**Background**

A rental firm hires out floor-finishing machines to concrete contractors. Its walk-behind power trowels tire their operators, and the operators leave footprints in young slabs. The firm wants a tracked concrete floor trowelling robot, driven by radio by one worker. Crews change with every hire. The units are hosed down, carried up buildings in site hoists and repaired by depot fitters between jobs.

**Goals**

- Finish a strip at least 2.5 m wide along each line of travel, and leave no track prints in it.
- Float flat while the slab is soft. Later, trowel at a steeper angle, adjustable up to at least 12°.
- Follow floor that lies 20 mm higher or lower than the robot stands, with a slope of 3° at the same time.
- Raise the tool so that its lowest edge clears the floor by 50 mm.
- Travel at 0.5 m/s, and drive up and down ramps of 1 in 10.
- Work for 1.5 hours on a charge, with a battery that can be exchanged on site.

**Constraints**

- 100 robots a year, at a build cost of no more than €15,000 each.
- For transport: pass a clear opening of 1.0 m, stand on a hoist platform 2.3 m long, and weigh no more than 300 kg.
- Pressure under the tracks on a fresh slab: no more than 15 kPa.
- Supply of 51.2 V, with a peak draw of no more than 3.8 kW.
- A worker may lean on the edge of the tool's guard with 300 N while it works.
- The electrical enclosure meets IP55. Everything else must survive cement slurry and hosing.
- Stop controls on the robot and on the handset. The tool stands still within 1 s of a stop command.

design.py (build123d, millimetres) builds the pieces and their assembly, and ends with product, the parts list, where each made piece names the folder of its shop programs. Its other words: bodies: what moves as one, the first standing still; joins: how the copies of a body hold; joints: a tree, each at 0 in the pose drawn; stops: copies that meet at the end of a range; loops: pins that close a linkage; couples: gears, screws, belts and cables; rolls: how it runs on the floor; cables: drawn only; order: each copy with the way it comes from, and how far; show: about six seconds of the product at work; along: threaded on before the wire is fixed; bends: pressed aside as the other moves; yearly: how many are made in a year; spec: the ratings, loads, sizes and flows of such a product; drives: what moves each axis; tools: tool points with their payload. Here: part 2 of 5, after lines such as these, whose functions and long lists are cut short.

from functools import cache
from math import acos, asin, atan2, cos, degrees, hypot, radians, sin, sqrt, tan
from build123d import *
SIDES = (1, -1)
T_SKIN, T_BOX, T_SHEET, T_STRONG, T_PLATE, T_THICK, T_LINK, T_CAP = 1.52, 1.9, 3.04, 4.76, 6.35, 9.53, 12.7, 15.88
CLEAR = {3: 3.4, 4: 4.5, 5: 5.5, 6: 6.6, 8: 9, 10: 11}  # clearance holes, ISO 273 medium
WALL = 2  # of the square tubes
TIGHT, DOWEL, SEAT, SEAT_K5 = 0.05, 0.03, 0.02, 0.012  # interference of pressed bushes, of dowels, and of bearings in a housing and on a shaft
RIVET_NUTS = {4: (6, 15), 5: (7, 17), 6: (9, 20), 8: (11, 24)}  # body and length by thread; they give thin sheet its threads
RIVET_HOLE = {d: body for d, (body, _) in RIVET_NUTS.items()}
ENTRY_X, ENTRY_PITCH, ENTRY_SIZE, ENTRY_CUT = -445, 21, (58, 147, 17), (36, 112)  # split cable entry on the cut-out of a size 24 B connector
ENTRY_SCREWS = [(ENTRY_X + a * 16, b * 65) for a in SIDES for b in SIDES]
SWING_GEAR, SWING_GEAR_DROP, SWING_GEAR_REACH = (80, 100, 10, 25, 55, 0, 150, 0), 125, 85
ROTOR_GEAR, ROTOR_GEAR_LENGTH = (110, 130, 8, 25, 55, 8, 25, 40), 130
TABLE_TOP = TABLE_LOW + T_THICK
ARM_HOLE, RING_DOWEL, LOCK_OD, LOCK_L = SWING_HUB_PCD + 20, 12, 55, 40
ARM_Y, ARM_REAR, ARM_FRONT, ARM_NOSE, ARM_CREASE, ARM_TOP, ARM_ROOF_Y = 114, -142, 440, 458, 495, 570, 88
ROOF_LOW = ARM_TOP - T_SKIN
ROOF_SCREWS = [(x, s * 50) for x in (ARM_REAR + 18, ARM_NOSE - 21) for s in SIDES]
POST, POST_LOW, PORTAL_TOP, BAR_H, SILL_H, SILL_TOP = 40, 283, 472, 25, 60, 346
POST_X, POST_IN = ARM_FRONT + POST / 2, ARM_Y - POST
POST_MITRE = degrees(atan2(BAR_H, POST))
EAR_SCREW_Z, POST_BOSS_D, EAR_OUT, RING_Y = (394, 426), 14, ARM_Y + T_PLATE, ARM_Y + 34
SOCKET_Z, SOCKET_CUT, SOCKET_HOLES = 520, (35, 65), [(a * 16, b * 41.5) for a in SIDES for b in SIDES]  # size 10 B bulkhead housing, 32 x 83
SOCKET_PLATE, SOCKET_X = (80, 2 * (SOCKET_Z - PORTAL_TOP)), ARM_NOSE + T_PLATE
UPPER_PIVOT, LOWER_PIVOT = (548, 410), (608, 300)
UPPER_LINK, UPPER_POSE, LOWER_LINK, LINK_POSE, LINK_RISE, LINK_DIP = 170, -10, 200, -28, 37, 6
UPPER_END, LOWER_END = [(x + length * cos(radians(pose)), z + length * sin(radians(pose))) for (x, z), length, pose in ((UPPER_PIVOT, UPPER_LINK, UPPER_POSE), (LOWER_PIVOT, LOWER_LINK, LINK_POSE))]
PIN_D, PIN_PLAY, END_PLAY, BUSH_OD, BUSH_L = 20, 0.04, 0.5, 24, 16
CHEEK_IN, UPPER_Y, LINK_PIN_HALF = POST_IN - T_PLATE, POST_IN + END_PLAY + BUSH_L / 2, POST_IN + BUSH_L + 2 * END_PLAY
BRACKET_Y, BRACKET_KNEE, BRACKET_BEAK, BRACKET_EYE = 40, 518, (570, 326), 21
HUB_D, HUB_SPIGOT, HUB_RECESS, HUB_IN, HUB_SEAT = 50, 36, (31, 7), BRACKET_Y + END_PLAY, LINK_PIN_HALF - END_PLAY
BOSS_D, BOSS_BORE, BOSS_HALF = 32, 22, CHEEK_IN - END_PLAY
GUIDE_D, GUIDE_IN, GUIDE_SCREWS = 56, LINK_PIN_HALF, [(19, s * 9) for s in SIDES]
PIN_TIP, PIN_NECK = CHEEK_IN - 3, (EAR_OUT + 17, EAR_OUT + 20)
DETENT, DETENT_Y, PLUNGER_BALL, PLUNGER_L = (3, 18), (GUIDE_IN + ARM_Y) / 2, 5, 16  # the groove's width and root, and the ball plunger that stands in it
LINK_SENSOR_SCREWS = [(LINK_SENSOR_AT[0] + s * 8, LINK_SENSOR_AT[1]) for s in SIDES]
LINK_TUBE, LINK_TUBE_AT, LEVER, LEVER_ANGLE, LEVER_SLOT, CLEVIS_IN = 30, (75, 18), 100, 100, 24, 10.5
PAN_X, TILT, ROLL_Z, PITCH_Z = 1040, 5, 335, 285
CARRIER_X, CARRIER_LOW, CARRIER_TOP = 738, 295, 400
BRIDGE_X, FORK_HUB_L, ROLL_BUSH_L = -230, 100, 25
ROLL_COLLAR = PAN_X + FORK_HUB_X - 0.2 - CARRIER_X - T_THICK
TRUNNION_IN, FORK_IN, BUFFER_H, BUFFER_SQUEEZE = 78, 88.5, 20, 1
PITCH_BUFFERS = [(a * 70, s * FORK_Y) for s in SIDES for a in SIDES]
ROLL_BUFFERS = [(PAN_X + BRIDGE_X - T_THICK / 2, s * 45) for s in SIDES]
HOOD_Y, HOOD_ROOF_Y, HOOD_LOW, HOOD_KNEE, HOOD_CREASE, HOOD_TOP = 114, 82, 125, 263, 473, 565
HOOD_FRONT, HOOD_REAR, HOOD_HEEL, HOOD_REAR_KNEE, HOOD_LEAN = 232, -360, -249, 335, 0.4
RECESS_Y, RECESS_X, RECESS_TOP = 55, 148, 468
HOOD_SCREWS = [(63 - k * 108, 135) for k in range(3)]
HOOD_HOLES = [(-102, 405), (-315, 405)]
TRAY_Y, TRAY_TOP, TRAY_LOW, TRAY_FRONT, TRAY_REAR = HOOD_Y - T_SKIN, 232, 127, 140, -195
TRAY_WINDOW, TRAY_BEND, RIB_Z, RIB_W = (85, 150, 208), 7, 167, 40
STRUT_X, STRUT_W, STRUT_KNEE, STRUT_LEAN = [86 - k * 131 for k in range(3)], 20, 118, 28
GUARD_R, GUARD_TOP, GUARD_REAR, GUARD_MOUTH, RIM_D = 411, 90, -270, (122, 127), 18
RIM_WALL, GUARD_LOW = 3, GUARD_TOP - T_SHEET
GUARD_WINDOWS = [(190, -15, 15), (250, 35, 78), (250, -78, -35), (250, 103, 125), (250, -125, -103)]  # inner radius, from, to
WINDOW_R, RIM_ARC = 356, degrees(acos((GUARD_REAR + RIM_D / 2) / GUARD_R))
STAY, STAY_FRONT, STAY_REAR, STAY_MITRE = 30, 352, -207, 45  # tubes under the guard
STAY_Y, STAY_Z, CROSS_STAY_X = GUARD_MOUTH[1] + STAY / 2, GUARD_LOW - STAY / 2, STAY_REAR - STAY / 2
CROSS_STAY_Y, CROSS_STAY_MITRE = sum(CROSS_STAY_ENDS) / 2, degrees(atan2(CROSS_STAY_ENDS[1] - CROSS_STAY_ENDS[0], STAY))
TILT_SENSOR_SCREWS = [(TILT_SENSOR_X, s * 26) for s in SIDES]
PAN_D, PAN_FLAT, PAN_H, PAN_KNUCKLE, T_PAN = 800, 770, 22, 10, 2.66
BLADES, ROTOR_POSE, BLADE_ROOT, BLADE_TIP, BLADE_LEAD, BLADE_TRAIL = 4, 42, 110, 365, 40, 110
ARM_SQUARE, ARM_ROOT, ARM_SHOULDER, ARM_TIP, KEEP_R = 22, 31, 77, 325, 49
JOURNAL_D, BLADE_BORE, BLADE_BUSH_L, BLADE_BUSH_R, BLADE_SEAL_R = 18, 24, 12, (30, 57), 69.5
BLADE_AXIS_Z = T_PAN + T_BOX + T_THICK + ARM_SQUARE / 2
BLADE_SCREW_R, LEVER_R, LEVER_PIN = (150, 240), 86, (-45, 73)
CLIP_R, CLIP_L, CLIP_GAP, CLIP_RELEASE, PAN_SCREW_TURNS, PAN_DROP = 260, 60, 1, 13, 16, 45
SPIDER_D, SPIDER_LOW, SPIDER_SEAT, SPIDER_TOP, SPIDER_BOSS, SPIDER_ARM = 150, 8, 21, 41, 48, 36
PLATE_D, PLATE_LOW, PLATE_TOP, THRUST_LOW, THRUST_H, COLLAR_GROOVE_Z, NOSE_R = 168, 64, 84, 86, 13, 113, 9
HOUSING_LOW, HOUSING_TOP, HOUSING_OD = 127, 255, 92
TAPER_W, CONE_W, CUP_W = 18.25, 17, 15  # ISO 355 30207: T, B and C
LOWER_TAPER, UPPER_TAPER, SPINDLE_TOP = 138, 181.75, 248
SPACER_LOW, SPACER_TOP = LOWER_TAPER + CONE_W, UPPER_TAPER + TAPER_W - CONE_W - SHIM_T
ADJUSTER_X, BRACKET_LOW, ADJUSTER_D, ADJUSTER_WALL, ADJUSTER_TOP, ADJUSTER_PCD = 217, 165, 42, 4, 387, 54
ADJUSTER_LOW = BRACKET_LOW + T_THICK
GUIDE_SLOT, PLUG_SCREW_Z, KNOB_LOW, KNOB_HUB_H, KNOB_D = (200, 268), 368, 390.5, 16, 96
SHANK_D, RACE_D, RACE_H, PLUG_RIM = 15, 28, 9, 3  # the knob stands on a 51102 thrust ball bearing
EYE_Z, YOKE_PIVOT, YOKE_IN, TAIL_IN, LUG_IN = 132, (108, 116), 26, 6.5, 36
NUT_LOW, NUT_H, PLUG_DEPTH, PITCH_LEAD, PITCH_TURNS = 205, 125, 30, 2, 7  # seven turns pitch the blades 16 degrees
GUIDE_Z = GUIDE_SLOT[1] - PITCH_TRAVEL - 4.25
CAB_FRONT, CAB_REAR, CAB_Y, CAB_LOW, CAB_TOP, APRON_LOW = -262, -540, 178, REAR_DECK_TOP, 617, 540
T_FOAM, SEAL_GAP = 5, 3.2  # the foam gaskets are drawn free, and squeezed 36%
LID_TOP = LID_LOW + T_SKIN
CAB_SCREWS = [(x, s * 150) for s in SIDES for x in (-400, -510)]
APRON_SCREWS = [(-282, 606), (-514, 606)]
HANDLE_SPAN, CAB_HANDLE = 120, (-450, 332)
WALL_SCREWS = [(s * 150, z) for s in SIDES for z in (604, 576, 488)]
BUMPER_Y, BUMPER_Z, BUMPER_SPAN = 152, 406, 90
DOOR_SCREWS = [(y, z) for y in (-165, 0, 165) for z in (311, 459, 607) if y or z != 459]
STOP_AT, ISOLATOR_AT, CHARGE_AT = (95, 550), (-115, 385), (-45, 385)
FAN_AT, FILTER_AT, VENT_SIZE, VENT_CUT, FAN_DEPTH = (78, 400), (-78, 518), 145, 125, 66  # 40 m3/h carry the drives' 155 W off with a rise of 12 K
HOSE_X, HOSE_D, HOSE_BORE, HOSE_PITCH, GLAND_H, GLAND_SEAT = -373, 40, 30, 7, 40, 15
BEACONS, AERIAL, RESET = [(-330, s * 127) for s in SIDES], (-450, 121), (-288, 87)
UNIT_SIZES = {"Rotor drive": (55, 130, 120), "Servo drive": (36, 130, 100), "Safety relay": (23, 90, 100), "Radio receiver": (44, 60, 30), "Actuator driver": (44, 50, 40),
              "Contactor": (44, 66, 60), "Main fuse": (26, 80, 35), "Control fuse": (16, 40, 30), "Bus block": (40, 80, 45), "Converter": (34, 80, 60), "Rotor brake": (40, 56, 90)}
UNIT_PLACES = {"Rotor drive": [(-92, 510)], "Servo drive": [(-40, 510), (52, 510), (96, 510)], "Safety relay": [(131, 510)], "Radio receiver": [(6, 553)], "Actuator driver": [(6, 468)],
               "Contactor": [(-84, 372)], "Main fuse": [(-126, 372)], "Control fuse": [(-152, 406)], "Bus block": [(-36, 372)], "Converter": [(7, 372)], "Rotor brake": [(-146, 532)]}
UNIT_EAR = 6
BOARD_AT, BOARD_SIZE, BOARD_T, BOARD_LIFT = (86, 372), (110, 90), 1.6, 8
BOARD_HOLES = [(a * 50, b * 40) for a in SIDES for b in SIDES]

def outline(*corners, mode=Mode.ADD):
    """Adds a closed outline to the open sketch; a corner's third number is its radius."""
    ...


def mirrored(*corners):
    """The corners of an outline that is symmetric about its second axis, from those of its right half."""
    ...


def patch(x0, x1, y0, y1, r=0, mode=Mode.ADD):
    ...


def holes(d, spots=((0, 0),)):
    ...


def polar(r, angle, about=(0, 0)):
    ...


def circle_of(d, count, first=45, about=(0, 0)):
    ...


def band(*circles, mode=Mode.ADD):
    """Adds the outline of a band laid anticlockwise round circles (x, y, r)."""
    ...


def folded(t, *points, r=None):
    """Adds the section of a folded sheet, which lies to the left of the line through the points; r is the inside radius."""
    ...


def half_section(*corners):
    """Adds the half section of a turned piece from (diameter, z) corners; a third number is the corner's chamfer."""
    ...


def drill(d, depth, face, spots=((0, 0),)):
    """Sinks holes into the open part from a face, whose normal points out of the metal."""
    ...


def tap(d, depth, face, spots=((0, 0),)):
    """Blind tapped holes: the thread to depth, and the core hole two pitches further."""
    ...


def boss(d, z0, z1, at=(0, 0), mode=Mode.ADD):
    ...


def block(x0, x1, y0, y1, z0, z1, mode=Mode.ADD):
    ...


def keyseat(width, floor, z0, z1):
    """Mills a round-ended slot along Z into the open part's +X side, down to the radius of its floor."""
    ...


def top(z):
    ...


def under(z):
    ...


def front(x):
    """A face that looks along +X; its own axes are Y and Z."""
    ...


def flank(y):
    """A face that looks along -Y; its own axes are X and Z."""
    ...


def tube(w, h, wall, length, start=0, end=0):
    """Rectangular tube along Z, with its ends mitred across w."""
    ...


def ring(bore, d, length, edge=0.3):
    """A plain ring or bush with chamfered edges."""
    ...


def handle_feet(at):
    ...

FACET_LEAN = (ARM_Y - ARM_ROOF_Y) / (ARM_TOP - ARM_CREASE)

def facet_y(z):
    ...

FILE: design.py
def roof_flange(x, way):
    """The lip that the arm's cover is screwed to, folded from a wall whose outer face is at x."""
    with BuildSketch(flank(62)) as lip:
        folded(T_SHEET, *[(x, ROOF_LOW - 12), (x, ROOF_LOW), (x + way * 32, ROOF_LOW)][::-way])
    extrude(lip.sketch, amount=124)
    drill(RIVET_HOLE[5], T_SHEET, top(ROOF_LOW), [p for p in ROOF_SCREWS if (p[0] < 0) == (way > 0)])


def make_arm_tail():
    shoulder = ROOF_LOW - 3 * T_SHEET
    with BuildPart() as part:
        with BuildSketch(front(ARM_REAR - T_SHEET)):
            outline(*mirrored((ARM_Y, TABLE_TOP), (ARM_Y, ARM_CREASE - 2), (ARM_Y - 2, ARM_CREASE - 2), (ARM_Y - 2, ARM_CREASE), (facet_y(shoulder) - 2, shoulder)))
        extrude(amount=T_SHEET)
        roof_flange(ARM_REAR - T_SHEET, 1)
    return part.part


def make_arm_nose():
    shoulder, foot, inset, wing = ROOF_LOW - 3 * T_SHEET, ARM_CREASE + 2, 19, 15
    with BuildPart() as part:
        with BuildSketch(front(ARM_NOSE - T_SHEET)):
            outline(*mirrored((ARM_Y, PORTAL_TOP), (ARM_Y, foot - 4), (facet_y(foot - 4) - inset, foot - 4), (facet_y(shoulder) - inset, shoulder)))
            with Locations((0, SOCKET_Z - 2)):
                RectangleRounded(SOCKET_CUT[0], SOCKET_CUT[1] - 2, 2, mode=Mode.SUBTRACT)
        extrude(amount=T_SHEET)
        roof_flange(ARM_NOSE, -1)
        # the two corner facets
        face = Plane((ARM_NOSE, facet_y(foot) - inset, foot), x_dir=(0, 1, FACET_LEAN), z_dir=(0, -FACET_LEAN, 1))
        with BuildSketch(face):
            folded(T_SHEET, (-2, 0), (4.5, 0), polar(wing + 2, 45, (4.5, 0)))
        facet = extrude(amount=shoulder - foot - 3)
        mirror(facet, about=Plane.XZ)
    return part.part


def make_socket_plate():
    with BuildPart() as part:
        with BuildSketch():
            RectangleRounded(*SOCKET_PLATE, 2)
            RectangleRounded(*SOCKET_CUT, 2, mode=Mode.SUBTRACT)
            holes(4, SOCKET_HOLES)
        extrude(amount=T_PLATE)
    return part.part


def make_arm_cover():
    eave = ARM_CREASE + 0.7
    with BuildPart() as part:
        with BuildSketch(front(ARM_REAR - T_SHEET)):
            folded(T_SKIN, (facet_y(eave), eave), (ARM_ROOF_Y, ARM_TOP), (-ARM_ROOF_Y, ARM_TOP), (-facet_y(eave), eave))
        extrude(amount=ARM_NOSE - 14 - ARM_REAR + T_SHEET)
        with BuildSketch(top(ROOF_LOW)):
            outline((ARM_NOSE - 15, -ARM_ROOF_Y + 4), (ARM_NOSE - 12, -ARM_ROOF_Y + 4), (ARM_NOSE, -ARM_ROOF_Y + 14), (ARM_NOSE, ARM_ROOF_Y - 14), (ARM_NOSE - 12, ARM_ROOF_Y - 4), (ARM_NOSE - 15, ARM_ROOF_Y - 4))
        extrude(amount=T_SKIN)
        drill(CLEAR[5], T_SKIN, top(ARM_TOP), ROOF_SCREWS)
        drill(40.5, T_SKIN, top(ARM_TOP))  # M40 gland
    return part.part


def make_wrist_post():
    with BuildPart() as part:
        add(tube(POST, POST, WALL, PORTAL_TOP - BAR_H / 2 - POST_LOW, end=POST_MITRE))
        drill(POST_BOSS_D, POST, front(POST / 2), [(0, z - POST_LOW) for z in EAR_SCREW_Z])
    return part.part


def make_post_boss():  # welded through the post, so that the ear is clamped to solid metal
    with BuildPart() as part:
        with BuildSketch(Plane.XZ):
            half_section((0, 0), (POST_BOSS_D - 0.2, 0, 1), (POST_BOSS_D - 0.2, POST, 1), (0, POST))
        revolve(axis=Axis.Z)
        tap(8, 18, top(POST))
    return part.part


def make_wrist_bar():
    return tube(BAR_H, POST, WALL, 2 * ARM_Y - POST, POST_MITRE - 90, 90 - POST_MITRE)


def make_wrist_sill():
    return tube(SILL_H, POST, WALL, 2 * POST_IN)


BRACKET_ROOF = [(ARM_FRONT + POST, SILL_TOP), (BRACKET_KNEE, SILL_TOP), BRACKET_BEAK]


def make_wrist_lug():  # the two lugs and their roof are a bracket on the sill, on which the lower link turns
    (x, z), r, (root, knee, beak) = LOWER_PIVOT, BRACKET_EYE, BRACKET_ROOF
    slope = (knee[1] - beak[1]) / (beak[0] - knee[0])
    with BuildPart() as part:
        with BuildSketch():
            outline((root[0], SILL_TOP - SILL_H), (x - 2 * r, SILL_TOP - SILL_H, 60), (x, z - r), (x, z + r), (beak[0] + (beak[1] - z - r) / slope, z + r, 10), (*knee, T_STRONG), root)
            with Locations(LOWER_PIVOT):
                Circle(r)
            holes(PIN_D, [LOWER_PIVOT])
        extrude(amount=T_THICK)
    return part.part


def make_lug_roof():
    with BuildPart() as part:
        with BuildSketch(flank(BRACKET_Y + 3)):
            folded(T_STRONG, (BRACKET_ROOF[0][0] + 4, SILL_TOP), *BRACKET_ROOF[1:])
        extrude(amount=2 * (BRACKET_Y + 3))
    return part.part


def make_wrist_cheek():
    x, z = UPPER_PIVOT
    with BuildPart() as part:
        with BuildSketch():
            outline((ARM_FRONT + 4, z - 30, 3), (x + 24, z - 24, 22), (x + 24, z + 26, 24), (ARM_FRONT + POST + 20, z + 32, 60), (ARM_FRONT + 4, z + 32, 3))
            holes(PIN_D, [UPPER_PIVOT])
        extrude(amount=T_PLATE)
    return part.part


def make_wrist_ear():
    heel = ARM_FRONT - UPPER_PIVOT[0]
    with BuildPart() as part:
        with BuildSketch():
            outline((heel, -30, 5), (31, -30, 29), (31, 30, 29), (heel, 30, 5))
            holes(PIN_D + 0.2)
            holes(CLEAR[8], [(POST_X - UPPER_PIVOT[0], z - UPPER_PIVOT[1]) for z in EAR_SCREW_Z])
            holes(CLEAR[5], GUIDE_SCREWS)
        extrude(amount=T_PLATE)
    return part.part


def make_pin_guide():  # it leads the pin into the link, and holds the plunger that keeps it there
    with BuildPart() as part:
        add(ring(PIN_D + 0.2, GUIDE_D, ARM_Y - GUIDE_IN, 0.5))
        tap(5, 12, top(ARM_Y - GUIDE_IN), GUIDE_SCREWS)
        drill(8, GUIDE_D / 2, front(0), [(0, DETENT_Y - GUIDE_IN)])  # for the plunger
    return part.part


def make_wrist_pin():  # pulled by its ring, it frees the upper link, and the head tips on the lower one for a change of blades
    d, (width, root), (collar, neck) = PIN_D - PIN_PLAY, DETENT, PIN_NECK
    with BuildPart() as part:
        with BuildSketch(Plane.XZ):
            half_section((0, PIN_TIP), (d, PIN_TIP, 1.5), (d, DETENT_Y - width / 2), (root, DETENT_Y - width / 2), (root, DETENT_Y + width / 2), (d, DETENT_Y + width / 2), (d, EAR_OUT),
                         (24, EAR_OUT), (24, collar), (16, collar), (16, neck), (22, neck), (22, RING_Y + 7, 1.5), (0, RING_Y + 7))
        revolve(axis=Axis.Z)
        drill(6, 22, flank(-11), [(0, RING_Y)])
    return part.part


def pivot_pin(half):
    with BuildPart() as part:
        with BuildSketch(Plane.XZ):
            half_section((0, -half), (PIN_D - PIN_PLAY, -half, 1), (PIN_D - PIN_PLAY, half, 1), (0, half))
        revolve(axis=Axis.Z)
        tap(8, 20, top(half))
        tap(8, 20, under(-half))
    return part.part


def make_link_pin():
    return pivot_pin(LINK_PIN_HALF)


def make_carrier_pin():
    return pivot_pin(POST_IN)


def make_upper_link():
    end = UPPER_LINK + 21
    with BuildPart() as part:
        with BuildSketch():
            outline((-21, -21, 20), (14, -21, 20), (42, -11, 40), (end - 66, -11, 40), (end - 36, -21, 20), (end, -21, 20), (end, 20, 20), (end - 76, 36, 100), (-21, 23, 20))
            holes(BUSH_OD, [(0, 0), (UPPER_LINK, 0)])
        extrude(amount=T_LINK / 2, both=True)
        tap(4, 8, under(-T_LINK / 2), [(x, -z) for x, z in LINK_SENSOR_SCREWS])
    return part.part


def tube_window():
    with Locations(LINK_TUBE_AT):
        RectangleRounded(LINK_TUBE + 0.3, LINK_TUBE + 0.3, 3, mode=Mode.SUBTRACT)


def make_lower_link():  # arched, to pass over the tracks when the head dips
    (x, y), end, r = LINK_TUBE_AT, LOWER_LINK + 23, HUB_D / 2
    with BuildPart() as part:
        with BuildSketch():
            outline((0, -r), (14, -r + 4, 20), (x - 20, y - 26, 60), (end, -25, 21), (end, 18, 21), (x, y + 30, 80), (0, r))
            Circle(r)
            holes(HUB_SPIGOT + 0.3)
            holes(BOSS_D + 0.3, [(LOWER_LINK, 0)])
            holes(22, [(x + 42, 11), (x + 78, 5)])
            tube_window()
        extrude(amount=T_PLATE)
    return part.part


def make_link_hub():  # two bushes in each; their wide base takes the pan's side drag
    (recess, deep), shoulder = HUB_RECESS, HUB_IN + T_PLATE
    with BuildPart() as part:
        with BuildSketch(Plane.XZ):
            half_section((BUSH_OD, HUB_IN, 0.5), (HUB_SPIGOT, HUB_IN, 0.5), (HUB_SPIGOT, shoulder), (HUB_D, shoulder, 0.5), (HUB_D, HUB_SEAT + deep, 1.5), (recess, HUB_SEAT + deep, 0.5), (recess, HUB_SEAT), (BUSH_OD, HUB_SEAT, 0.5))
        revolve(axis=Axis.Z)
    return part.part


def make_link_boss():  # its seats run out in a cone, for the reamer's lead
    end, seat, runout = BOSS_HALF, BOSS_HALF - BUSH_L, BOSS_HALF - BUSH_L - 0.5
    with BuildPart() as part:
        with BuildSketch(Plane.XZ):
            half_section((BUSH_OD, -end, 0.5), (BOSS_D, -end, 0.5), (BOSS_D, end, 0.5), (BUSH_OD, end, 0.5), (BUSH_OD, seat), (BOSS_BORE, runout), (BOSS_BORE, -runout), (BUSH_OD, -seat))
        revolve(axis=Axis.Z)
    return part.part


def make_link_tube():
    return tube(LINK_TUBE, LINK_TUBE, WALL, 2 * (HUB_IN + T_PLATE))


def make_lift_lever():  # the actuator pulls at the slot's rear end; let out, it leaves the pan 28 mm of float down and 39 up
    tip = polar(LEVER, LEVER_ANGLE)
    chord = LEVER_ANGLE - 90 - degrees(asin(LEVER_SLOT / 2 / LEVER))  # both ends of the slot lie at the lever's radius
    with BuildPart() as part:
        with BuildSketch():
            band((*LINK_TUBE_AT, 29), (*polar(LEVER_SLOT, chord, tip), 15), (*tip, 15))
            tube_window()
            with Locations(polar(LEVER_SLOT / 2, chord, tip)):
                SlotCenterToCenter(LEVER_SLOT, 10.2, rotation=chord, mode=Mode.SUBTRACT)
        extrude(amount=T_PLATE)
    return part.part


# Carrier and fork

def make_carrier_cheek():
    (ux, uz), (lx, lz) = UPPER_END, LOWER_END
    with BuildPart() as part:
        with BuildSketch():
            outline((ux - 30, CARRIER_TOP, 17), (lx - 12, lz - 32, 20), (lx + 29, lz - 14, 20), (CARRIER_X + 24, CARRIER_TOP))
            holes(24, [(lx - 14, lz + 44)])
            holes(PIN_D, [UPPER_END, LOWER_END])
        extrude(amount=T_PLATE)
    return part.part


def make_carrier_plate():
    with BuildPart() as part:
        with BuildSketch():
            patch(-CHEEK_IN, CHEEK_IN, CARRIER_LOW - ROLL_Z, CARRIER_TOP - ROLL_Z)
            holes(30.3)
        extrude(amount=T_THICK)
    return part.part


def make_carrier_shelf():
    with BuildPart() as part:
        with BuildSketch():
            patch(CARRIER_X, ROLL_BUFFERS[0][0] + 13, -POST_IN, POST_IN, 4)
            patch(CARRIER_X + 25, ROLL_BUFFERS[0][0] - 5, -26, 26, 12, Mode.SUBTRACT)
            holes(6, ROLL_BUFFERS)
        extrude(amount=T_PLATE)
    return part.part


ROLL_END = ROLL_COLLAR + FORK_HUB_L + 0.4


def make_roll_axle():
    with BuildPart() as part:
        with BuildSketch(Plane.XZ):
            half_section((0, -T_THICK), (30, -T_THICK, 1), (30, 0), (42, 0, 0.3), (42, ROLL_COLLAR, 0.5), (29.95, ROLL_COLLAR), (29.95, ROLL_END, 1), (0, ROLL_END))
        revolve(axis=Axis.Z)
        tap(10, 24, top(ROLL_END))
    return part.part


def make_fork_hub():
    with BuildPart() as part:
        with BuildSketch(Plane.XZ):
            half_section((36, 0, 0.5), (48, 0, 0.5), (48, FORK_HUB_L, 0.5), (36, FORK_HUB_L, 0.5), (36, FORK_HUB_L - ROLL_BUSH_L), (33, FORK_HUB_L - ROLL_BUSH_L), (33, ROLL_BUSH_L), (36, ROLL_BUSH_L))
        revolve(axis=Axis.Z)
    return part.part


def stop_height(gap, reach):
    """How far from its axis a foot at this reach stands, to meet a face that is gap away at full tilt."""
    return (gap - reach * sin(radians(TILT))) / cos(radians(TILT))


def make_fork_bridge():
    gap, edge = CARRIER_TOP - ROLL_Z, FORK_IN + T_THICK
    foot, seat = stop_height(gap, POST_IN), gap - BUFFER_H + BUFFER_SQUEEZE
    with BuildPart() as part:
        with BuildSketch():
            outline(*mirrored((edge, -38), (edge, 25), (POST_IN, seat), (POST_IN, foot), (POST_IN - 12, foot), (POST_IN - 14, seat)))
            holes(48.4)
            holes(34, [(s * 57, -3) for s in SIDES])
        extrude(amount=T_THICK)
    return part.part


def make_fork_arm():
    gap, reach, root = PITCH_Z - TRAY_TOP, 104, ROLL_Z - PITCH_Z
    foot, sole = -stop_height(gap, reach), BUFFER_H - BUFFER_SQUEEZE - gap
    with BuildPart() as part:
        with BuildSketch():
            outline((-reach, foot), (-reach + 14, foot), (-reach + 18, sole), (reach - 18, sole), (reach - 14, foot), (reach, foot), (reach, sole + 12, 6), (10, 24, 30),
                    (BRIDGE_X, root + 25), (BRIDGE_X, root - 32), (-reach, sole + 14, 6))
            holes(20)
            holes(26, [(-55, 3), (-105, 14), (-155, 27)])
            holes(20, [(42, -9)])
        extrude(amount=T_THICK)
    return part.part


# Head frame

def make_head_tray():  # its six struts go down through the guard's mouth, and are screwed to the stays
    foot, (long, sill, lintel) = GUARD_MOUTH[1], TRAY_WINDOW
    ankle = STRUT_KNEE - (foot - TRAY_Y) / tan(radians(STRUT_LEAN))
    with BuildPart() as part:
        with BuildSketch(front(TRAY_REAR)):
            folded(T_STRONG, *mirrored((foot, STAY_Z - STAY / 2), (foot, ankle), (TRAY_Y, STRUT_KNEE), (TRAY_Y, TRAY_TOP)), r=TRAY_BEND)
        extrude(amount=TRAY_FRONT - TRAY_REAR)
        edges = [TRAY_FRONT + 10, *(x + s * STRUT_W / 2 for x in STRUT_X for s in SIDES), TRAY_REAR - 10]
        for ahead, behind in zip(edges[::2], edges[1::2]):
            block(behind, ahead, -2 * TRAY_Y, 2 * TRAY_Y, 0, TRAY_LOW, Mode.SUBTRACT)
        with BuildSketch(flank(TRAY_Y)):
            for a, b in zip(STRUT_X, STRUT_X[1:]):
                patch((a + b - long) / 2, (a + b + long) / 2, sill, lintel, 15)
        extrude(amount=2 * TRAY_Y, mode=Mode.SUBTRACT)
        with BuildSketch(top(TRAY_TOP)):
            for s in SIDES:
                patch(TRAY_REAR + 16, -88, *sorted((s * 42, s * 80)), 12)
        extrude(amount=-T_STRONG, mode=Mode.SUBTRACT)
        drill(HOUSING_OD + 0.4, T_STRONG, top(TRAY_TOP))
        drill(CLEAR[8], T_STRONG, top(TRAY_TOP), circle_of(ROTOR_GEAR[1], 4))
        drill(RIVET_HOLE[6], T_STRONG, top(TRAY_TOP), PITCH_BUFFERS)
        drill(RIVET_HOLE[4], T_STRONG, top(TRAY_TOP), TILT_SENSOR_SCREWS)
        drill(RIVET_HOLE[5], 2 * TRAY_Y, flank(-TRAY_Y), HOOD_SCREWS)
        drill(CLEAR[8], 2 * foot, flank(-foot), [(x, STAY_Z) for x in STRUT_X])
    return part.part


def make_head_front():
    with BuildPart() as part:
        with BuildSketch():
            outline(*mirrored((LUG_IN, BRACKET_LOW - 12, 4), (LUG_IN, YOKE_PIVOT[1] - 14), (50, YOKE_PIVOT[1] - 14), (TRAY_Y - 1, TRAY_LOW + 10), (TRAY_Y - 1, TRAY_TOP - 1, TRAY_BEND + T_STRONG - 1)))
        extrude(amount=T_STRONG)
    return part.part


def make_head_rib():  # with the tray's roof it takes the couple of lugs and bracket to the side walls
    inner = TRAY_Y - T_STRONG
    with BuildPart() as part:
        with BuildSketch():
            outline((TRAY_FRONT, -inner), (TRAY_FRONT, inner), (TRAY_FRONT - RIB_W, inner), (TRAY_FRONT - RIB_W, -inner))
        extrude(amount=T_STRONG)
    return part.part


def make_trunnion_cheek():
    with BuildPart() as part:
        with BuildSketch():
            outline(*mirrored((48, TRAY_TOP - PITCH_Z), (14, 22, 14)))
            holes(12)
            holes(24, [(0, -31)])
        extrude(amount=T_THICK)
    return part.part


def make_yoke_lug():  # a web from the yoke's pivot over the rib to the tray's roof
    wall, rib, roof = TRAY_FRONT - YOKE_PIVOT[0], RIB_Z - YOKE_PIVOT[1], TRAY_TOP - T_STRONG - YOKE_PIVOT[1]
    back = wall - RIB_W
    with BuildPart() as part:
        with BuildSketch():
            outline((-15, -14, 13), (wall, -14), (wall, rib - 0.2), (back, rib - 0.2), (back, rib + T_STRONG), (wall, rib + T_STRONG), (wall, roof), (-18, roof), (back - 24, rib, 20))
            holes(12.2)
        extrude(amount=T_PLATE)
    return part.part


def make_adjuster_bracket():
    with BuildPart() as part:
        with BuildSketch():
            patch(TRAY_FRONT + T_STRONG - ADJUSTER_X, 0, -33, 33)
            Circle(33)
            holes(25)
            holes(5, circle_of(ADJUSTER_PCD, 4))
        extrude(amount=T_THICK)
    return part.part


def make_guard():
    with BuildPart() as part:
        with BuildSketch():
            Circle(GUARD_R)
            patch(-2 * GUARD_R, GUARD_REAR, -GUARD_R, GUARD_R, mode=Mode.SUBTRACT)
            patch(-2 * GUARD_R, GUARD_MOUTH[0], -GUARD_MOUTH[1], GUARD_MOUTH[1], 3, Mode.SUBTRACT)
            for inner, start, end in GUARD_WINDOWS:
                with BuildLine():
                    CenterArc((0, 0), inner, start, end - start)
                    CenterArc((0, 0), WINDOW_R, start, end - start)
                    for angle in (start, end):
                        Line(polar(inner, angle), polar(WINDOW_R, angle))
                make_face(mode=Mode.SUBTRACT)
        extrude(amount=-T_SHEET)
    return part.part


def make_guard_stay():  # drilled through, so that it serves on either side
    with BuildPart() as part:
        add(tube(STAY, STAY, WALL, STAY_FRONT - STAY_REAR, end=STAY_MITRE))
        drill(RIVET_HOLE[8], STAY, flank(-STAY / 2), [(0, x - STAY_REAR) for x in STRUT_X])
    return part.part


def make_cross_stay():
    return tube(STAY, STAY, WALL, 2 * CROSS_STAY_Y, -CROSS_STAY_MITRE, CROSS_STAY_MITRE)


def make_guard_rim():
    with BuildPart() as part:
        with BuildSketch(Plane.XZ.rotated((0, 0, -RIM_ARC))):
            with Locations((GUARD_R, 0)):
                Circle(RIM_D / 2)
                Circle(RIM_D / 2 - RIM_WALL, mode=Mode.SUBTRACT)
        revolve(axis=Axis.Z, revolution_arc=2 * RIM_ARC)
    return part.part


# Rotor

def make_spindle_housing():  # seats for two 30207 bearings and a 45 x 72 seal
    bore = 72 - SEAT
    with BuildPart() as part:
        with BuildSketch(Plane.XZ):
            half_section((bore, HOUSING_LOW, 1), (HOUSING_OD, HOUSING_LOW, 1), (HOUSING_OD, TRAY_TOP), (148, TRAY_TOP, 0.5), (148, HOUSING_TOP, 0.5), (ROTOR_GEAR[0], HOUSING_TOP, 0.5), (ROTOR_GEAR[0], HOUSING_TOP - 5),
                         (74, HOUSING_TOP - 5, 0.5), (74, UPPER_TAPER + 21), (bore, UPPER_TAPER + 20), (bore, UPPER_TAPER), (64, UPPER_TAPER), (64, LOWER_TAPER + TAPER_W), (bore, LOWER_TAPER + TAPER_W))
        revolve(axis=Axis.Z)
        drill(CLEAR[8], HOUSING_TOP - TRAY_TOP, top(HOUSING_TOP), circle_of(ROTOR_GEAR[1], 4))
    return part.part


SPINDLE_LOW, SPINDLE_SOCKET = SPIDER_SEAT + 1, SPINDLE_TOP - 50
SPINDLE_KEY = (SPINDLE_LOW, SPINDLE_LOW + 25)


def make_spindle():
    with BuildPart() as part:
        with BuildSketch(Plane.XZ):
            half_section((0, SPINDLE_LOW), (30, SPINDLE_LOW, 1), (30, SPIDER_BOSS + 1), (35, SPIDER_BOSS + 1, 1), (35, UPPER_TAPER + TAPER_W), (46, UPPER_TAPER + TAPER_W, 0.5), (46, SPINDLE_TOP, 0.5),
                         (ROTOR_GEAR[3], SPINDLE_TOP, 0.5), (ROTOR_GEAR[3], SPINDLE_SOCKET), (0, SPINDLE_SOCKET))
        revolve(axis=Axis.Z)
        tap(10, 24, under(SPINDLE_LOW))
        keyseat(ROTOR_GEAR[5], 9, SPINDLE_SOCKET + 3, SPINDLE_TOP + 10)
        keyseat(8, 11, SPINDLE_KEY[0] - 6, SPINDLE_KEY[1])  # DIN 6885 AB 8 x 7
    return part.part


def make_spindle_spacer():  # between the two cones; with the shim it takes the end screw's pull
    return ring(35.1, 44, SPACER_TOP - SPACER_LOW)


def make_spindle_sleeve():  # the seal runs on it, and the pressure plate slides on it
    return ring(35.1, 45, LOWER_TAPER - SPIDER_BOSS, 0.5)


SPIDER_SECTION = [(44, SPIDER_LOW, 0.5), (SPIDER_D, SPIDER_LOW, 1), (SPIDER_D, SPIDER_TOP, 1), (50, SPIDER_TOP), (50, SPIDER_BOSS, 0.5), (30, SPIDER_BOSS, 0.5), (30, SPIDER_SEAT), (44, SPIDER_SEAT)]
SPIDER_CROOK = 20


def make_spider():  # each arm has two bushes and a seal, and between the bushes a keep screw and a grease nipple
    half = SPIDER_ARM / 2
    with BuildPart() as part:
        with BuildSketch(Plane.XZ):
            half_section(*SPIDER_SECTION)
        revolve(axis=Axis.Z)
        with BuildSketch():
            for k in range(BLADES):
                with Locations(Rot(0, 0, k * 360 / BLADES)):
                    outline((half, half, SPIDER_CROOK), (SPIDER_D, half), (half, SPIDER_D))
        extrude(amount=SPIDER_BOSS, mode=Mode.SUBTRACT)
        block(0, 18.3, -4, 4, SPIDER_SEAT, SPIDER_BOSS, Mode.SUBTRACT)  # DIN 6885 keyway
        for k in range(BLADES):
            turn = Rot(0, 0, k * 360 / BLADES)
            drill(BLADE_BORE, SPIDER_D / 2 - BLADE_BUSH_R[0], turn * front(SPIDER_D / 2).location, [(0, BLADE_AXIS_Z)])
            drill(6, SPIDER_ARM, turn * flank(-half).location, [(KEEP_R, BLADE_AXIS_Z)])
    return part.part


KEEP_GROOVE = (13, KEEP_R - 3.3, KEEP_R + 3.3)


def make_blade_arm():
    d, (neck, low, high) = JOURNAL_D - 0.04, KEEP_GROOVE
    with BuildPart() as part:
        with BuildSketch(Plane.XZ):
            half_section((0, ARM_ROOT), (d, ARM_ROOT, 1), (d, low), (neck, low), (neck, high), (d, high), (d, ARM_SHOULDER), (0, ARM_SHOULDER))
        revolve(axis=Axis.Z)
        block(-ARM_SQUARE / 2, ARM_SQUARE / 2, -ARM_SQUARE / 2, ARM_SQUARE / 2, ARM_SHOULDER, ARM_TIP)
        drill(CLEAR[8], ARM_SQUARE, front(ARM_SQUARE / 2), [(0, r) for r in BLADE_SCREW_R])
        tap(6, 13, front(ARM_SQUARE / 2), [(0, CLIP_R + CLIP_L / 2)])  # for the pan's lock screw
    return part.part


def make_blade():
    with BuildPart() as part:
        with BuildSketch():
            outline((BLADE_ROOT + 25, -BLADE_TRAIL, 15), (BLADE_TIP, -BLADE_TRAIL, 15), (BLADE_TIP, BLADE_LEAD, 6), (BLADE_ROOT, BLADE_LEAD, 6), (BLADE_ROOT, -50, 15))
        extrude(amount=T_BOX)
    return part.part


def make_blade_bar():
    with BuildPart() as part:
        with BuildSketch():
            patch(BLADE_ROOT + 20, BLADE_TIP - 25, -ARM_SQUARE / 2, ARM_SQUARE / 2, 3)
            holes(8, [(r, 0) for r in BLADE_SCREW_R])
        extrude(amount=T_THICK)
    return part.part


def make_blade_lever():
    pin = (LEVER_PIN[0], LEVER_PIN[1] - BLADE_AXIS_Z)
    with BuildPart() as part:
        with BuildSketch():
            band((0, 0, 22), (*pin, 11.5))
            Rectangle(ARM_SQUARE + 0.3, ARM_SQUARE + 0.3, mode=Mode.SUBTRACT)
            holes(10 - DOWEL, [pin])
        extrude(amount=T_THICK)
    return part.part


THRUST_TOP = THRUST_LOW + THRUST_H
COLLAR_GROOVE, COLLAR_NECK = (COLLAR_GROOVE_Z - NOSE_R - 0.15, COLLAR_GROOVE_Z + NOSE_R + 0.15), 2 * YOKE_IN - 1.2


def make_pressure_plate():  # the levers' pins run in its groove; seats for a 61911 bearing and a 45 x 50 bush
    low, high = LEVER_PIN[1] - 5.05, LEVER_PIN[1] + 5.05
    with BuildPart() as part:
        with BuildSketch(Plane.XZ):
            half_section((50, PLATE_LOW, 0.5), (PLATE_D, PLATE_LOW, 0.5), (PLATE_D, low), (122, low), (122, high), (PLATE_D, high), (PLATE_D, PLATE_TOP, 0.5), (61, PLATE_TOP), (61, THRUST_LOW),
                         (55 + SEAT, THRUST_LOW), (55 + SEAT, THRUST_TOP, 0.5), (45.4, THRUST_TOP, 0.5), (45.4, PLATE_TOP), (50, PLATE_TOP))
        revolve(axis=Axis.Z)
        drill(24, PLATE_TOP - PLATE_LOW, top(PLATE_TOP), circle_of(92, 8, 22.5))
    return part.part


def make_thrust_collar():  # the yoke's noses run in its groove
    low, high, neck = *COLLAR_GROOVE, COLLAR_NECK
    with BuildPart() as part:
        with BuildSketch(Plane.XZ):
            half_section((80 - SEAT, THRUST_LOW, 0.5), (90, THRUST_LOW, 0.5), (90, low), (neck, low), (neck, high), (80, high), (80, HOUSING_LOW, 0.5), (45.3, HOUSING_LOW, 0.5),
                         (45.3, THRUST_TOP + 1), (74, THRUST_TOP + 1), (74, THRUST_TOP), (80 - SEAT, THRUST_TOP))
        revolve(axis=Axis.Z)
    return part.part


def make_pan():
    with BuildPart() as part:
        with BuildSketch(Plane.XZ):
            folded(T_PAN, (0, 0), (PAN_FLAT / 2, 0), (PAN_D / 2, PAN_H), r=PAN_KNUCKLE)
        revolve(axis=Axis.Z)
    return part.part


BLADE_ARM_TOP = BLADE_AXIS_Z + ARM_SQUARE / 2


def make_pan_clip():  # the blade's leading edge drives under the lower bend; the pan screw's head stands in the hole as a peg
    web, roof = BLADE_LEAD + T_SHEET - 1.5, BLADE_ARM_TOP + CLIP_GAP + T_SHEET - T_PAN
    with BuildPart() as part:
        with BuildSketch(front(0)):
            folded(T_SHEET, (web + 26, T_SHEET), (web, T_SHEET), (web, roof), (-ARM_SQUARE / 2, roof))
        extrude(amount=CLIP_L)
        drill(11, T_SHEET, top(roof), [(CLIP_L / 2, 0)])
    return part.part


# Blade pitch adjuster

YOKE_NOSE = (-YOKE_PIVOT[0], COLLAR_GROOVE_Z - YOKE_PIVOT[1])
YOKE_EYE = (ADJUSTER_X - YOKE_PIVOT[0], EYE_Z - YOKE_PIVOT[1])


def make_yoke_arm():
    x, z = YOKE_NOSE
    with BuildPart() as part:
        with BuildSketch():
            outline((x, z - 8), (x + 40, z - 8), (0, -15), (0, 15), (x + 34, z + 4.5, 30), (x, z + 4.5))
            Circle(15)
            with Locations(YOKE_NOSE):
                Circle(NOSE_R)
            holes(12.4)
        extrude(amount=T_THICK)
    return part.part


def make_yoke_boss():
    return ring(12.4, 24, 2 * YOKE_IN)


def make_yoke_tail():
    slope = degrees(atan2(YOKE_EYE[1], YOKE_EYE[0]))
    with BuildPart() as part:
        with BuildSketch():
            band((0, 0, 18), (*polar(3, slope, YOKE_EYE), 14))
            holes(24.3)
            with Locations(YOKE_EYE):
                SlotCenterToCenter(6, 10.2, rotation=slope, mode=Mode.SUBTRACT)
        extrude(amount=T_STRONG)
    return part.part


def make_adjuster_tube():
    with BuildPart() as part:
        boss(ADJUSTER_D, ADJUSTER_LOW, ADJUSTER_TOP)
        boss(ADJUSTER_D - 2 * ADJUSTER_WALL, ADJUSTER_LOW, ADJUSTER_TOP, mode=Mode.SUBTRACT)
        with BuildSketch(flank(ADJUSTER_D)):
            with Locations((0, sum(GUIDE_SLOT) / 2)):
                SlotOverall(GUIDE_SLOT[1] - GUIDE_SLOT[0], 8.7, rotation=90)
        extrude(amount=ADJUSTER_D, mode=Mode.SUBTRACT)
        drill(CLEAR[5], 8, front(ADJUSTER_D / 2), [(0, PLUG_SCREW_Z)])
    return part.part


def make_adjuster_flange():
    with BuildPart() as part:
        with BuildSketch():
            Circle(34)
            holes(ADJUSTER_D + 0.3)
            holes(CLEAR[5], circle_of(ADJUSTER_PCD, 4))
        extrude(amount=T_PLATE)
    return part.part


def make_adjuster_plug():
    bore, seat = ADJUSTER_D - 2 * ADJUSTER_WALL - 0.3, KNOB_LOW - RACE_H - ADJUSTER_TOP
    with BuildPart() as part:
        with BuildSketch(Plane.XZ):
            half_section((SHANK_D, -PLUG_DEPTH, 0.5), (bore, -PLUG_DEPTH, 1), (bore, 0), (ADJUSTER_D, 0, 0.3), (ADJUSTER_D, PLUG_RIM, 0.5), (RACE_D + 0.1, PLUG_RIM, 0.5), (RACE_D + 0.1, seat), (SHANK_D, seat))
        revolve(axis=Axis.Z)
        drill(5, bore / 2 - 6, front(bore / 2), [(0, PLUG_SCREW_Z - ADJUSTER_TOP)])
    return part.part


SCREW_COLLAR = ADJUSTER_TOP - PLUG_DEPTH - 0.2
SCREW_LOW, SCREW_RELIEF, SCREW_TOP = NUT_LOW + NUT_H - 20, SCREW_COLLAR - 12, KNOB_LOW + KNOB_HUB_H + T_PLATE


def make_pitch_screw():  # M16 below the collar
    with BuildPart() as part:
        with BuildSketch(Plane.XZ):
            half_section((0, SCREW_LOW), (16, SCREW_LOW, 1.5), (16, SCREW_RELIEF), (13, SCREW_RELIEF), (13, SCREW_RELIEF + 6), (24, SCREW_RELIEF + 6), (24, SCREW_COLLAR, 0.3),
                         (SHANK_D - 0.05, SCREW_COLLAR), (SHANK_D - 0.05, SCREW_TOP, 1), (0, SCREW_TOP))
        revolve(axis=Axis.Z)
        drill(6, 16, front(8), [(0, KNOB_LOW + KNOB_HUB_H / 2)])
    return part.part

def make_pitch_nut():  # M16 above, M10 below
    d = ADJUSTER_D - 2 * ADJUSTER_WALL - 0.5
    with BuildPart() as part:
        with BuildSketch(Plane.XZ):
            half_section((0, 0), (d, 0, 1), (d, NUT_H, 1), (0, NUT_H))
        revolve(axis=Axis.Z)
        tap(16, 40, top(NUT_H))
        tap(10, 31, under(0))
        tap(5, 12, Plane((0, d / 2, GUIDE_Z - NUT_LOW), z_dir=(0, 1, 0)))
    return part.part


def make_knob_hub():
    with BuildPart() as part:
        add(ring(SHANK_D, 36, KNOB_HUB_H, 0.5))
        drill(6, 36, front(18), [(0, KNOB_HUB_H / 2)])
    return part.part


def make_knob_star():
    tip = KNOB_D / 2 - 5
    points = [p for k in range(6) for p in (polar(tip, k * 60 - 4), polar(tip, k * 60 + 4), (*polar(23, k * 60 + 30), 10))]
    with BuildPart() as part:
        with BuildSketch():
            outline(*points)
            with PolarLocations(tip, 6):
                Circle(5)
            holes(SHANK_D + 0.5)
        extrude(amount=T_PLATE)
    return part.part


# Hood: aluminium panels, TIG welded and ground

def hood_front_x(z):
    return HOOD_FRONT - HOOD_LEAN * max(z - HOOD_KNEE, 0)


def hood_y(z):
    return HOOD_Y - (HOOD_Y - HOOD_ROOF_Y) * max(z - HOOD_CREASE, 0) / (HOOD_TOP - HOOD_CREASE)


def make_hood_side():
    with BuildPart() as part:
        with BuildSketch():
            outline((HOOD_HEEL, HOOD_LOW), (HOOD_FRONT, HOOD_LOW), (HOOD_FRONT, HOOD_KNEE), (hood_front_x(HOOD_CREASE), HOOD_CREASE), (HOOD_REAR, HOOD_CREASE), (HOOD_REAR, HOOD_REAR_KNEE))
            holes(CLEAR[5], HOOD_SCREWS)
            holes(RIVET_HOLE[5], HOOD_HOLES)
        extrude(amount=T_SKIN)
    return part.part


def make_hood_roof():
    eave = HOOD_CREASE + 0.5
    with BuildPart() as part:
        with BuildSketch(front(HOOD_REAR)):
            folded(T_SKIN, (hood_y(eave), eave), (HOOD_ROOF_Y, HOOD_TOP), (-HOOD_ROOF_Y, HOOD_TOP), (-hood_y(eave), eave))
        extrude(amount=HOOD_FRONT - HOOD_REAR)
        with BuildSketch(flank(HOOD_Y)):
            outline((hood_front_x(HOOD_CREASE - 5), HOOD_CREASE - 5), (HOOD_FRONT, HOOD_CREASE - 5), (HOOD_FRONT, HOOD_TOP), (hood_front_x(HOOD_TOP - 3), HOOD_TOP), (hood_front_x(HOOD_TOP - 3), HOOD_TOP - 3))
        extrude(amount=2 * HOOD_Y, mode=Mode.SUBTRACT)
    return part.part


def gable(low, high):
    """Corners of the hood's inside, seen from the front."""
    return mirrored((HOOD_Y - T_SKIN, low), (HOOD_Y - T_SKIN, HOOD_CREASE - 0.5), (hood_y(high) - T_SKIN - 0.35, high))


def make_hood_front():
    high = HOOD_TOP - T_SKIN - 0.1
    with BuildPart() as part:
        with BuildSketch(flank(HOOD_Y)):
            folded(T_SKIN, (HOOD_FRONT, HOOD_LOW), (HOOD_FRONT, HOOD_KNEE), (hood_front_x(high), high))
        extrude(amount=2 * HOOD_Y)
        with BuildSketch(front(0)):
            outline(*gable(HOOD_LOW, high))
            patch(-RECESS_Y, RECESS_Y, HOOD_LOW, RECESS_TOP - 6, mode=Mode.SUBTRACT)
        extrude(amount=HOOD_FRONT, mode=Mode.INTERSECT)
        # the recess ends square to the sheet
        with BuildSketch(flank(RECESS_Y)):
            lip = (hood_front_x(RECESS_TOP), RECESS_TOP)
            outline(lip, (lip[0] - 5, lip[1] - 5 * HOOD_LEAN), (lip[0] - 5, RECESS_TOP - 20), (lip[0] + 20, RECESS_TOP - 20))
        extrude(amount=2 * RECESS_Y, mode=Mode.SUBTRACT)
    return part.part


def make_hood_recess():
    behind, back, wall = T_SKIN * hypot(1, HOOD_LEAN), RECESS_X - T_SKIN, RECESS_Y + T_SKIN
    leg_top = RECESS_TOP - 16
    with BuildPart() as part:
        with BuildSketch(top(HOOD_LOW)):
            folded(T_SKIN, (HOOD_FRONT, wall), (back, wall), (back, -wall), (HOOD_FRONT, -wall))
        extrude(amount=leg_top - HOOD_LOW)
        with BuildSketch(flank(HOOD_Y)):
            outline((HOOD_FRONT - T_SKIN, HOOD_LOW), (HOOD_FRONT + 1, HOOD_LOW), (HOOD_FRONT + 1, RECESS_TOP), (hood_front_x(RECESS_TOP) - behind, RECESS_TOP), (HOOD_FRONT - T_SKIN, HOOD_KNEE - 0.4))
        extrude(amount=2 * HOOD_Y, mode=Mode.SUBTRACT)
        block(back, RECESS_X, -RECESS_Y + 3, RECESS_Y - 3, leg_top, RECESS_TOP)
        block(back, RECESS_X, -35, 35, HOOD_LOW, ADJUSTER_LOW + 3, Mode.SUBTRACT)
    return part.part


def make_hood_gable():
    with BuildPart() as part:
        with BuildSketch():
            outline(*gable(HOOD_CREASE - 4, HOOD_TOP - T_SKIN - 0.1))
        extrude(amount=T_SKIN)
    return part.part


# Cabinet

BUMPER_SCREWS = [(s * BUMPER_Y, BUMPER_Z + a * BUMPER_SPAN / 2) for s in SIDES for a in SIDES]
CAB_INNER = CAB_Y - T_BOX


def make_cabinet_shell():
    with BuildPart() as part:
        with BuildSketch(top(CAB_LOW)):
            folded(T_BOX, (CAB_REAR, -CAB_Y), (CAB_FRONT, -CAB_Y), (CAB_FRONT, CAB_Y), (CAB_REAR, CAB_Y))
        extrude(amount=CAB_TOP - CAB_LOW)
        drill(CLEAR[4], T_BOX, front(CAB_FRONT), WALL_SCREWS)
        drill(CLEAR[6], T_BOX, front(CAB_FRONT), BUMPER_SCREWS)
        drill(RIVET_HOLE[4], 2 * CAB_Y, flank(-CAB_Y), APRON_SCREWS)
        drill(CLEAR[5], 2 * CAB_Y, flank(-CAB_Y), handle_feet(CAB_HANDLE))
    return part.part


def make_cabinet_floor():
    with BuildPart() as part:
        with BuildSketch():
            patch(CAB_REAR + T_SHEET, CAB_FRONT - T_BOX, -CAB_INNER, CAB_INNER, 3)
            with Locations((ENTRY_X, 0)):
                RectangleRounded(*ENTRY_CUT, 2, mode=Mode.SUBTRACT)
            holes(RIVET_HOLE[5], ENTRY_SCREWS)
            holes(CLEAR[6], CAB_SCREWS)
        extrude(amount=T_BOX)
    return part.part


def make_cabinet_frame():
    with BuildPart() as part:
        with BuildSketch():
            patch(-CAB_INNER, CAB_INNER, CAB_LOW, CAB_TOP)
            patch(-CAB_INNER + 21, CAB_INNER - 21, CAB_LOW + 21, CAB_TOP - 21, 8, Mode.SUBTRACT)
            holes(RIVET_HOLE[5], DOOR_SCREWS)
        extrude(amount=T_SHEET)
    return part.part


def make_door_gasket():
    with BuildPart() as part:
        with BuildSketch():
            patch(-CAB_Y, CAB_Y, CAB_LOW + 0.5, LID_TOP, 3)
            patch(-CAB_INNER + 21, CAB_INNER - 21, CAB_LOW + 21, CAB_TOP - 21, 8, Mode.SUBTRACT)
            holes(10, DOOR_SCREWS)
        extrude(amount=T_FOAM)
    return part.part


def make_cabinet_door():
    with BuildPart() as part:
        with BuildSketch():
            patch(-CAB_Y, CAB_Y, CAB_LOW + 0.5, LID_TOP, 3)
            holes(CLEAR[5], DOOR_SCREWS)
            holes(22.3, [STOP_AT, ISOLATOR_AT, CHARGE_AT])  # IEC 60947-5-1 panel holes
            with Locations(FAN_AT, FILTER_AT):
                Rectangle(VENT_CUT, VENT_CUT, mode=Mode.SUBTRACT)
        extrude(amount=T_SKIN)
    return part.part


def make_lid_gasket():
    with BuildPart() as part:
        with BuildSketch():
            patch(CAB_REAR, CAB_FRONT, -CAB_Y, CAB_Y, 3)
            patch(CAB_REAR + 10, CAB_FRONT - 10, -CAB_Y + 12, CAB_Y - 12, 5, Mode.SUBTRACT)
        extrude(amount=T_FOAM)
    return part.part


def make_cabinet_lid():
    edge = CAB_Y + T_SKIN
    with BuildPart() as part:
        with BuildSketch(front(CAB_REAR)):
            folded(T_SKIN, (edge, APRON_LOW), (edge, LID_TOP), (-edge, LID_TOP), (-edge, APRON_LOW))
        extrude(amount=CAB_FRONT - CAB_REAR)
        drill(CLEAR[4], 2 * edge, flank(-edge), APRON_SCREWS)
        for d, spots in ((40.5, [(HOSE_X, 0)]), (22.3, BEACONS), (12.3, [AERIAL, RESET])):
            drill(d, T_SKIN, top(LID_TOP), spots)
    return part.part


def unit_screws(name, at=(0, 0)):
    return [(at[0], at[1] + s * (UNIT_SIZES[name][1] / 2 + UNIT_EAR)) for s in SIDES]


UNIT_SCREWS = [p for name, places in UNIT_PLACES.items() for at in places for p in unit_screws(name, at)]
BOARD_POSTS = [(BOARD_AT[0] + a, BOARD_AT[1] + b) for a, b in BOARD_HOLES]


def make_electronics_plate():
    with BuildPart() as part:
        with BuildSketch():
            patch(-CAB_Y + 10, CAB_Y - 10, CAB_LOW + 10, CAB_TOP - 4, 5)
            holes(4, WALL_SCREWS + UNIT_SCREWS)
            holes(6, BUMPER_SCREWS)
            holes(3, BOARD_POSTS)
        extrude(amount=T_PLATE)
    return part.part


def make_control_board():
    with BuildPart() as part:
        with BuildSketch():
            Rectangle(*BOARD_SIZE)
            holes(3.2, BOARD_HOLES)
        extrude(amount=BOARD_T)
    return part.part


# Standard parts, modelled simply

HEADS = {3: (5.5, 2.5), 4: (7, 3), 5: (8.5, 4), 6: (10, 5), 8: (13, 6), 10: (16, 8)}  # ISO 4762: head, key
BUTTONS = {4: (7.6, 2.2, 2.5), 5: (9.5, 2.75, 3), 8: (14, 4.4, 5), 10: (17.5, 5.5, 6)}  # ISO 7380: head, height, key


def hexagon(flats, z0, z1, mode=Mode.ADD):
    with BuildSketch(top(z0)) as section:
        RegularPolygon(flats / 2, 6, major_radius=False)
    extrude(section.sketch, amount=z1 - z0, mode=mode)


@cache
def cap_screw(d, length):
    head, key = HEADS[d]
    with BuildPart() as part:
        with BuildSketch(Plane.XZ):
            half_section((0, -length), (d, -length, min(0.12 * d, 0.6)), (d, 0), (head, 0), (head, d, 0.08 * d), (0, d))
        revolve(axis=Axis.Z)
        hexagon(key, 0.45 * d, d, Mode.SUBTRACT)
    return part.part


@cache
def button_screw(d, length):
    head, high, key = BUTTONS[d]
    with BuildPart() as part:
        with BuildSketch(Plane.XZ):
            outline((0, -length), (d / 2 - 0.5, -length), (d / 2, 0.5 - length), (d / 2, 0), (head / 2, 0), (head / 2, 0.15 * high), (0.33 * head, high, 0.2 * head), (0, high))
        revolve(axis=Axis.Z)
        hexagon(key, 0.4 * high, high, Mode.SUBTRACT)
    return part.part


@cache
def nut(d, flats, high):
    with BuildPart() as part:
        hexagon(flats, 0, high)
        drill(d, high, top(high))
    return part.part


@cache
def washer(bore, d, t):
    with BuildPart() as part:
        boss(d, 0, t)
        drill(bore, t, top(t))
    return part.part


@cache
def rivet_nut(d, spacer=0):
    """Closed at its end, and flush with the sheet's face at z = 0, or with a spacer head on it."""
    body, length = RIVET_NUTS[d]
    with BuildPart() as part:
        boss(body, -length, 0)
        if spacer:
            boss(body + 2, 0, spacer)
        drill(d, length + spacer - 3, top(spacer))
    return part.part


def make_tension_screw():
    with BuildPart() as part:
        hexagon(24, 0, 10)
        boss(16, -60, 0)
    return part.part


def set_screw(d, length):
    with BuildPart() as part:
        boss(d, -length, 0)
        hexagon(d / 2, -d / 2, 0, Mode.SUBTRACT)
    return part.part


def dowel(d, length):
    return taper_ring((0, 0), (d, 0, 0.6), (d, length, 0.6), (0, length))


def make_grease_nipple():
    with BuildPart() as part:
        add(taper_ring((0, -5.5), (6, -5.5, 0.5), (6, 0), (6, 3), (4.5, 4.5), (6.5, 6.5), (6.5, 8), (4, 10), (0, 10)))
        hexagon(7, 0, 3)
    return part.part


def make_swing_lock():  # its screws draw two cones together, which grip shaft and hub
    with BuildPart() as part:
        add(ring(SWING_GEAR[3], LOCK_OD, LOCK_L, 0.5))
        for at in circle_of(41, 6):
            boss(10, LOCK_L, LOCK_L + 6, at)
    return part.part


def make_trunnion_screw():
    with BuildPart() as part:
        with BuildSketch(Plane.XZ):
            half_section((0, -16), (12, -16, 0.6), (12, 0), (15.96, 0), (15.96, 12), (24, 12), (24, 23, 1), (0, 23))
        revolve(axis=Axis.Z)
        hexagon(8, 17, 23, Mode.SUBTRACT)
    return part.part


def make_eye_bolt():
    with BuildPart() as part:
        with BuildSketch(flank(6)):
            Circle(10)
            holes(10)
        extrude(amount=12)
        boss(10, 7, 100)
    return part.part


def clevis_pin(d, grip):
    """With a groove for a DIN 6799 clip; z = 0 is under the head."""
    groove = -grip - d / 10 - 0.05
    with BuildPart() as part:
        with BuildSketch(Plane.XZ):
            half_section((0, groove - 3), (d - 0.05, groove - 3, 1), (d - 0.05, groove), (d - 2, groove), (d - 2, -grip), (d - 0.05, -grip), (d - 0.05, 0), (d + 6, 0), (d + 6, 3, 0.5), (0, 3))
        revolve(axis=Axis.Z)
    return part.part


def e_clip(groove):
    with BuildPart() as part:
        with BuildSketch():
            Circle(groove)
            holes(groove)
            outline((0, -0.42 * groove), (groove, -0.42 * groove), (groove, 0.42 * groove), (0, 0.42 * groove), mode=Mode.SUBTRACT)
        extrude(amount=groove / 8)
    return part.part


def parallel_key(length, square_end=False):
    with BuildPart() as part:
        with BuildSketch(front(11)):
            with Locations((0, length / 2)):
                SlotOverall(length, 8, rotation=90)
            if square_end:
                patch(-4, 4, 0, 4)
        extrude(amount=7)
    return part.part


def taper_ring(*corners):
    with BuildPart() as part:
        with BuildSketch(Plane.XZ):
            half_section(*corners)
        revolve(axis=Axis.Z)
    return part.part


def lip_seal(bore, d, high):
    return taper_ring((bore, 0), (d, 0, 0.4), (d, high, 0.4), (bore + 4, high), (bore, high - 3))
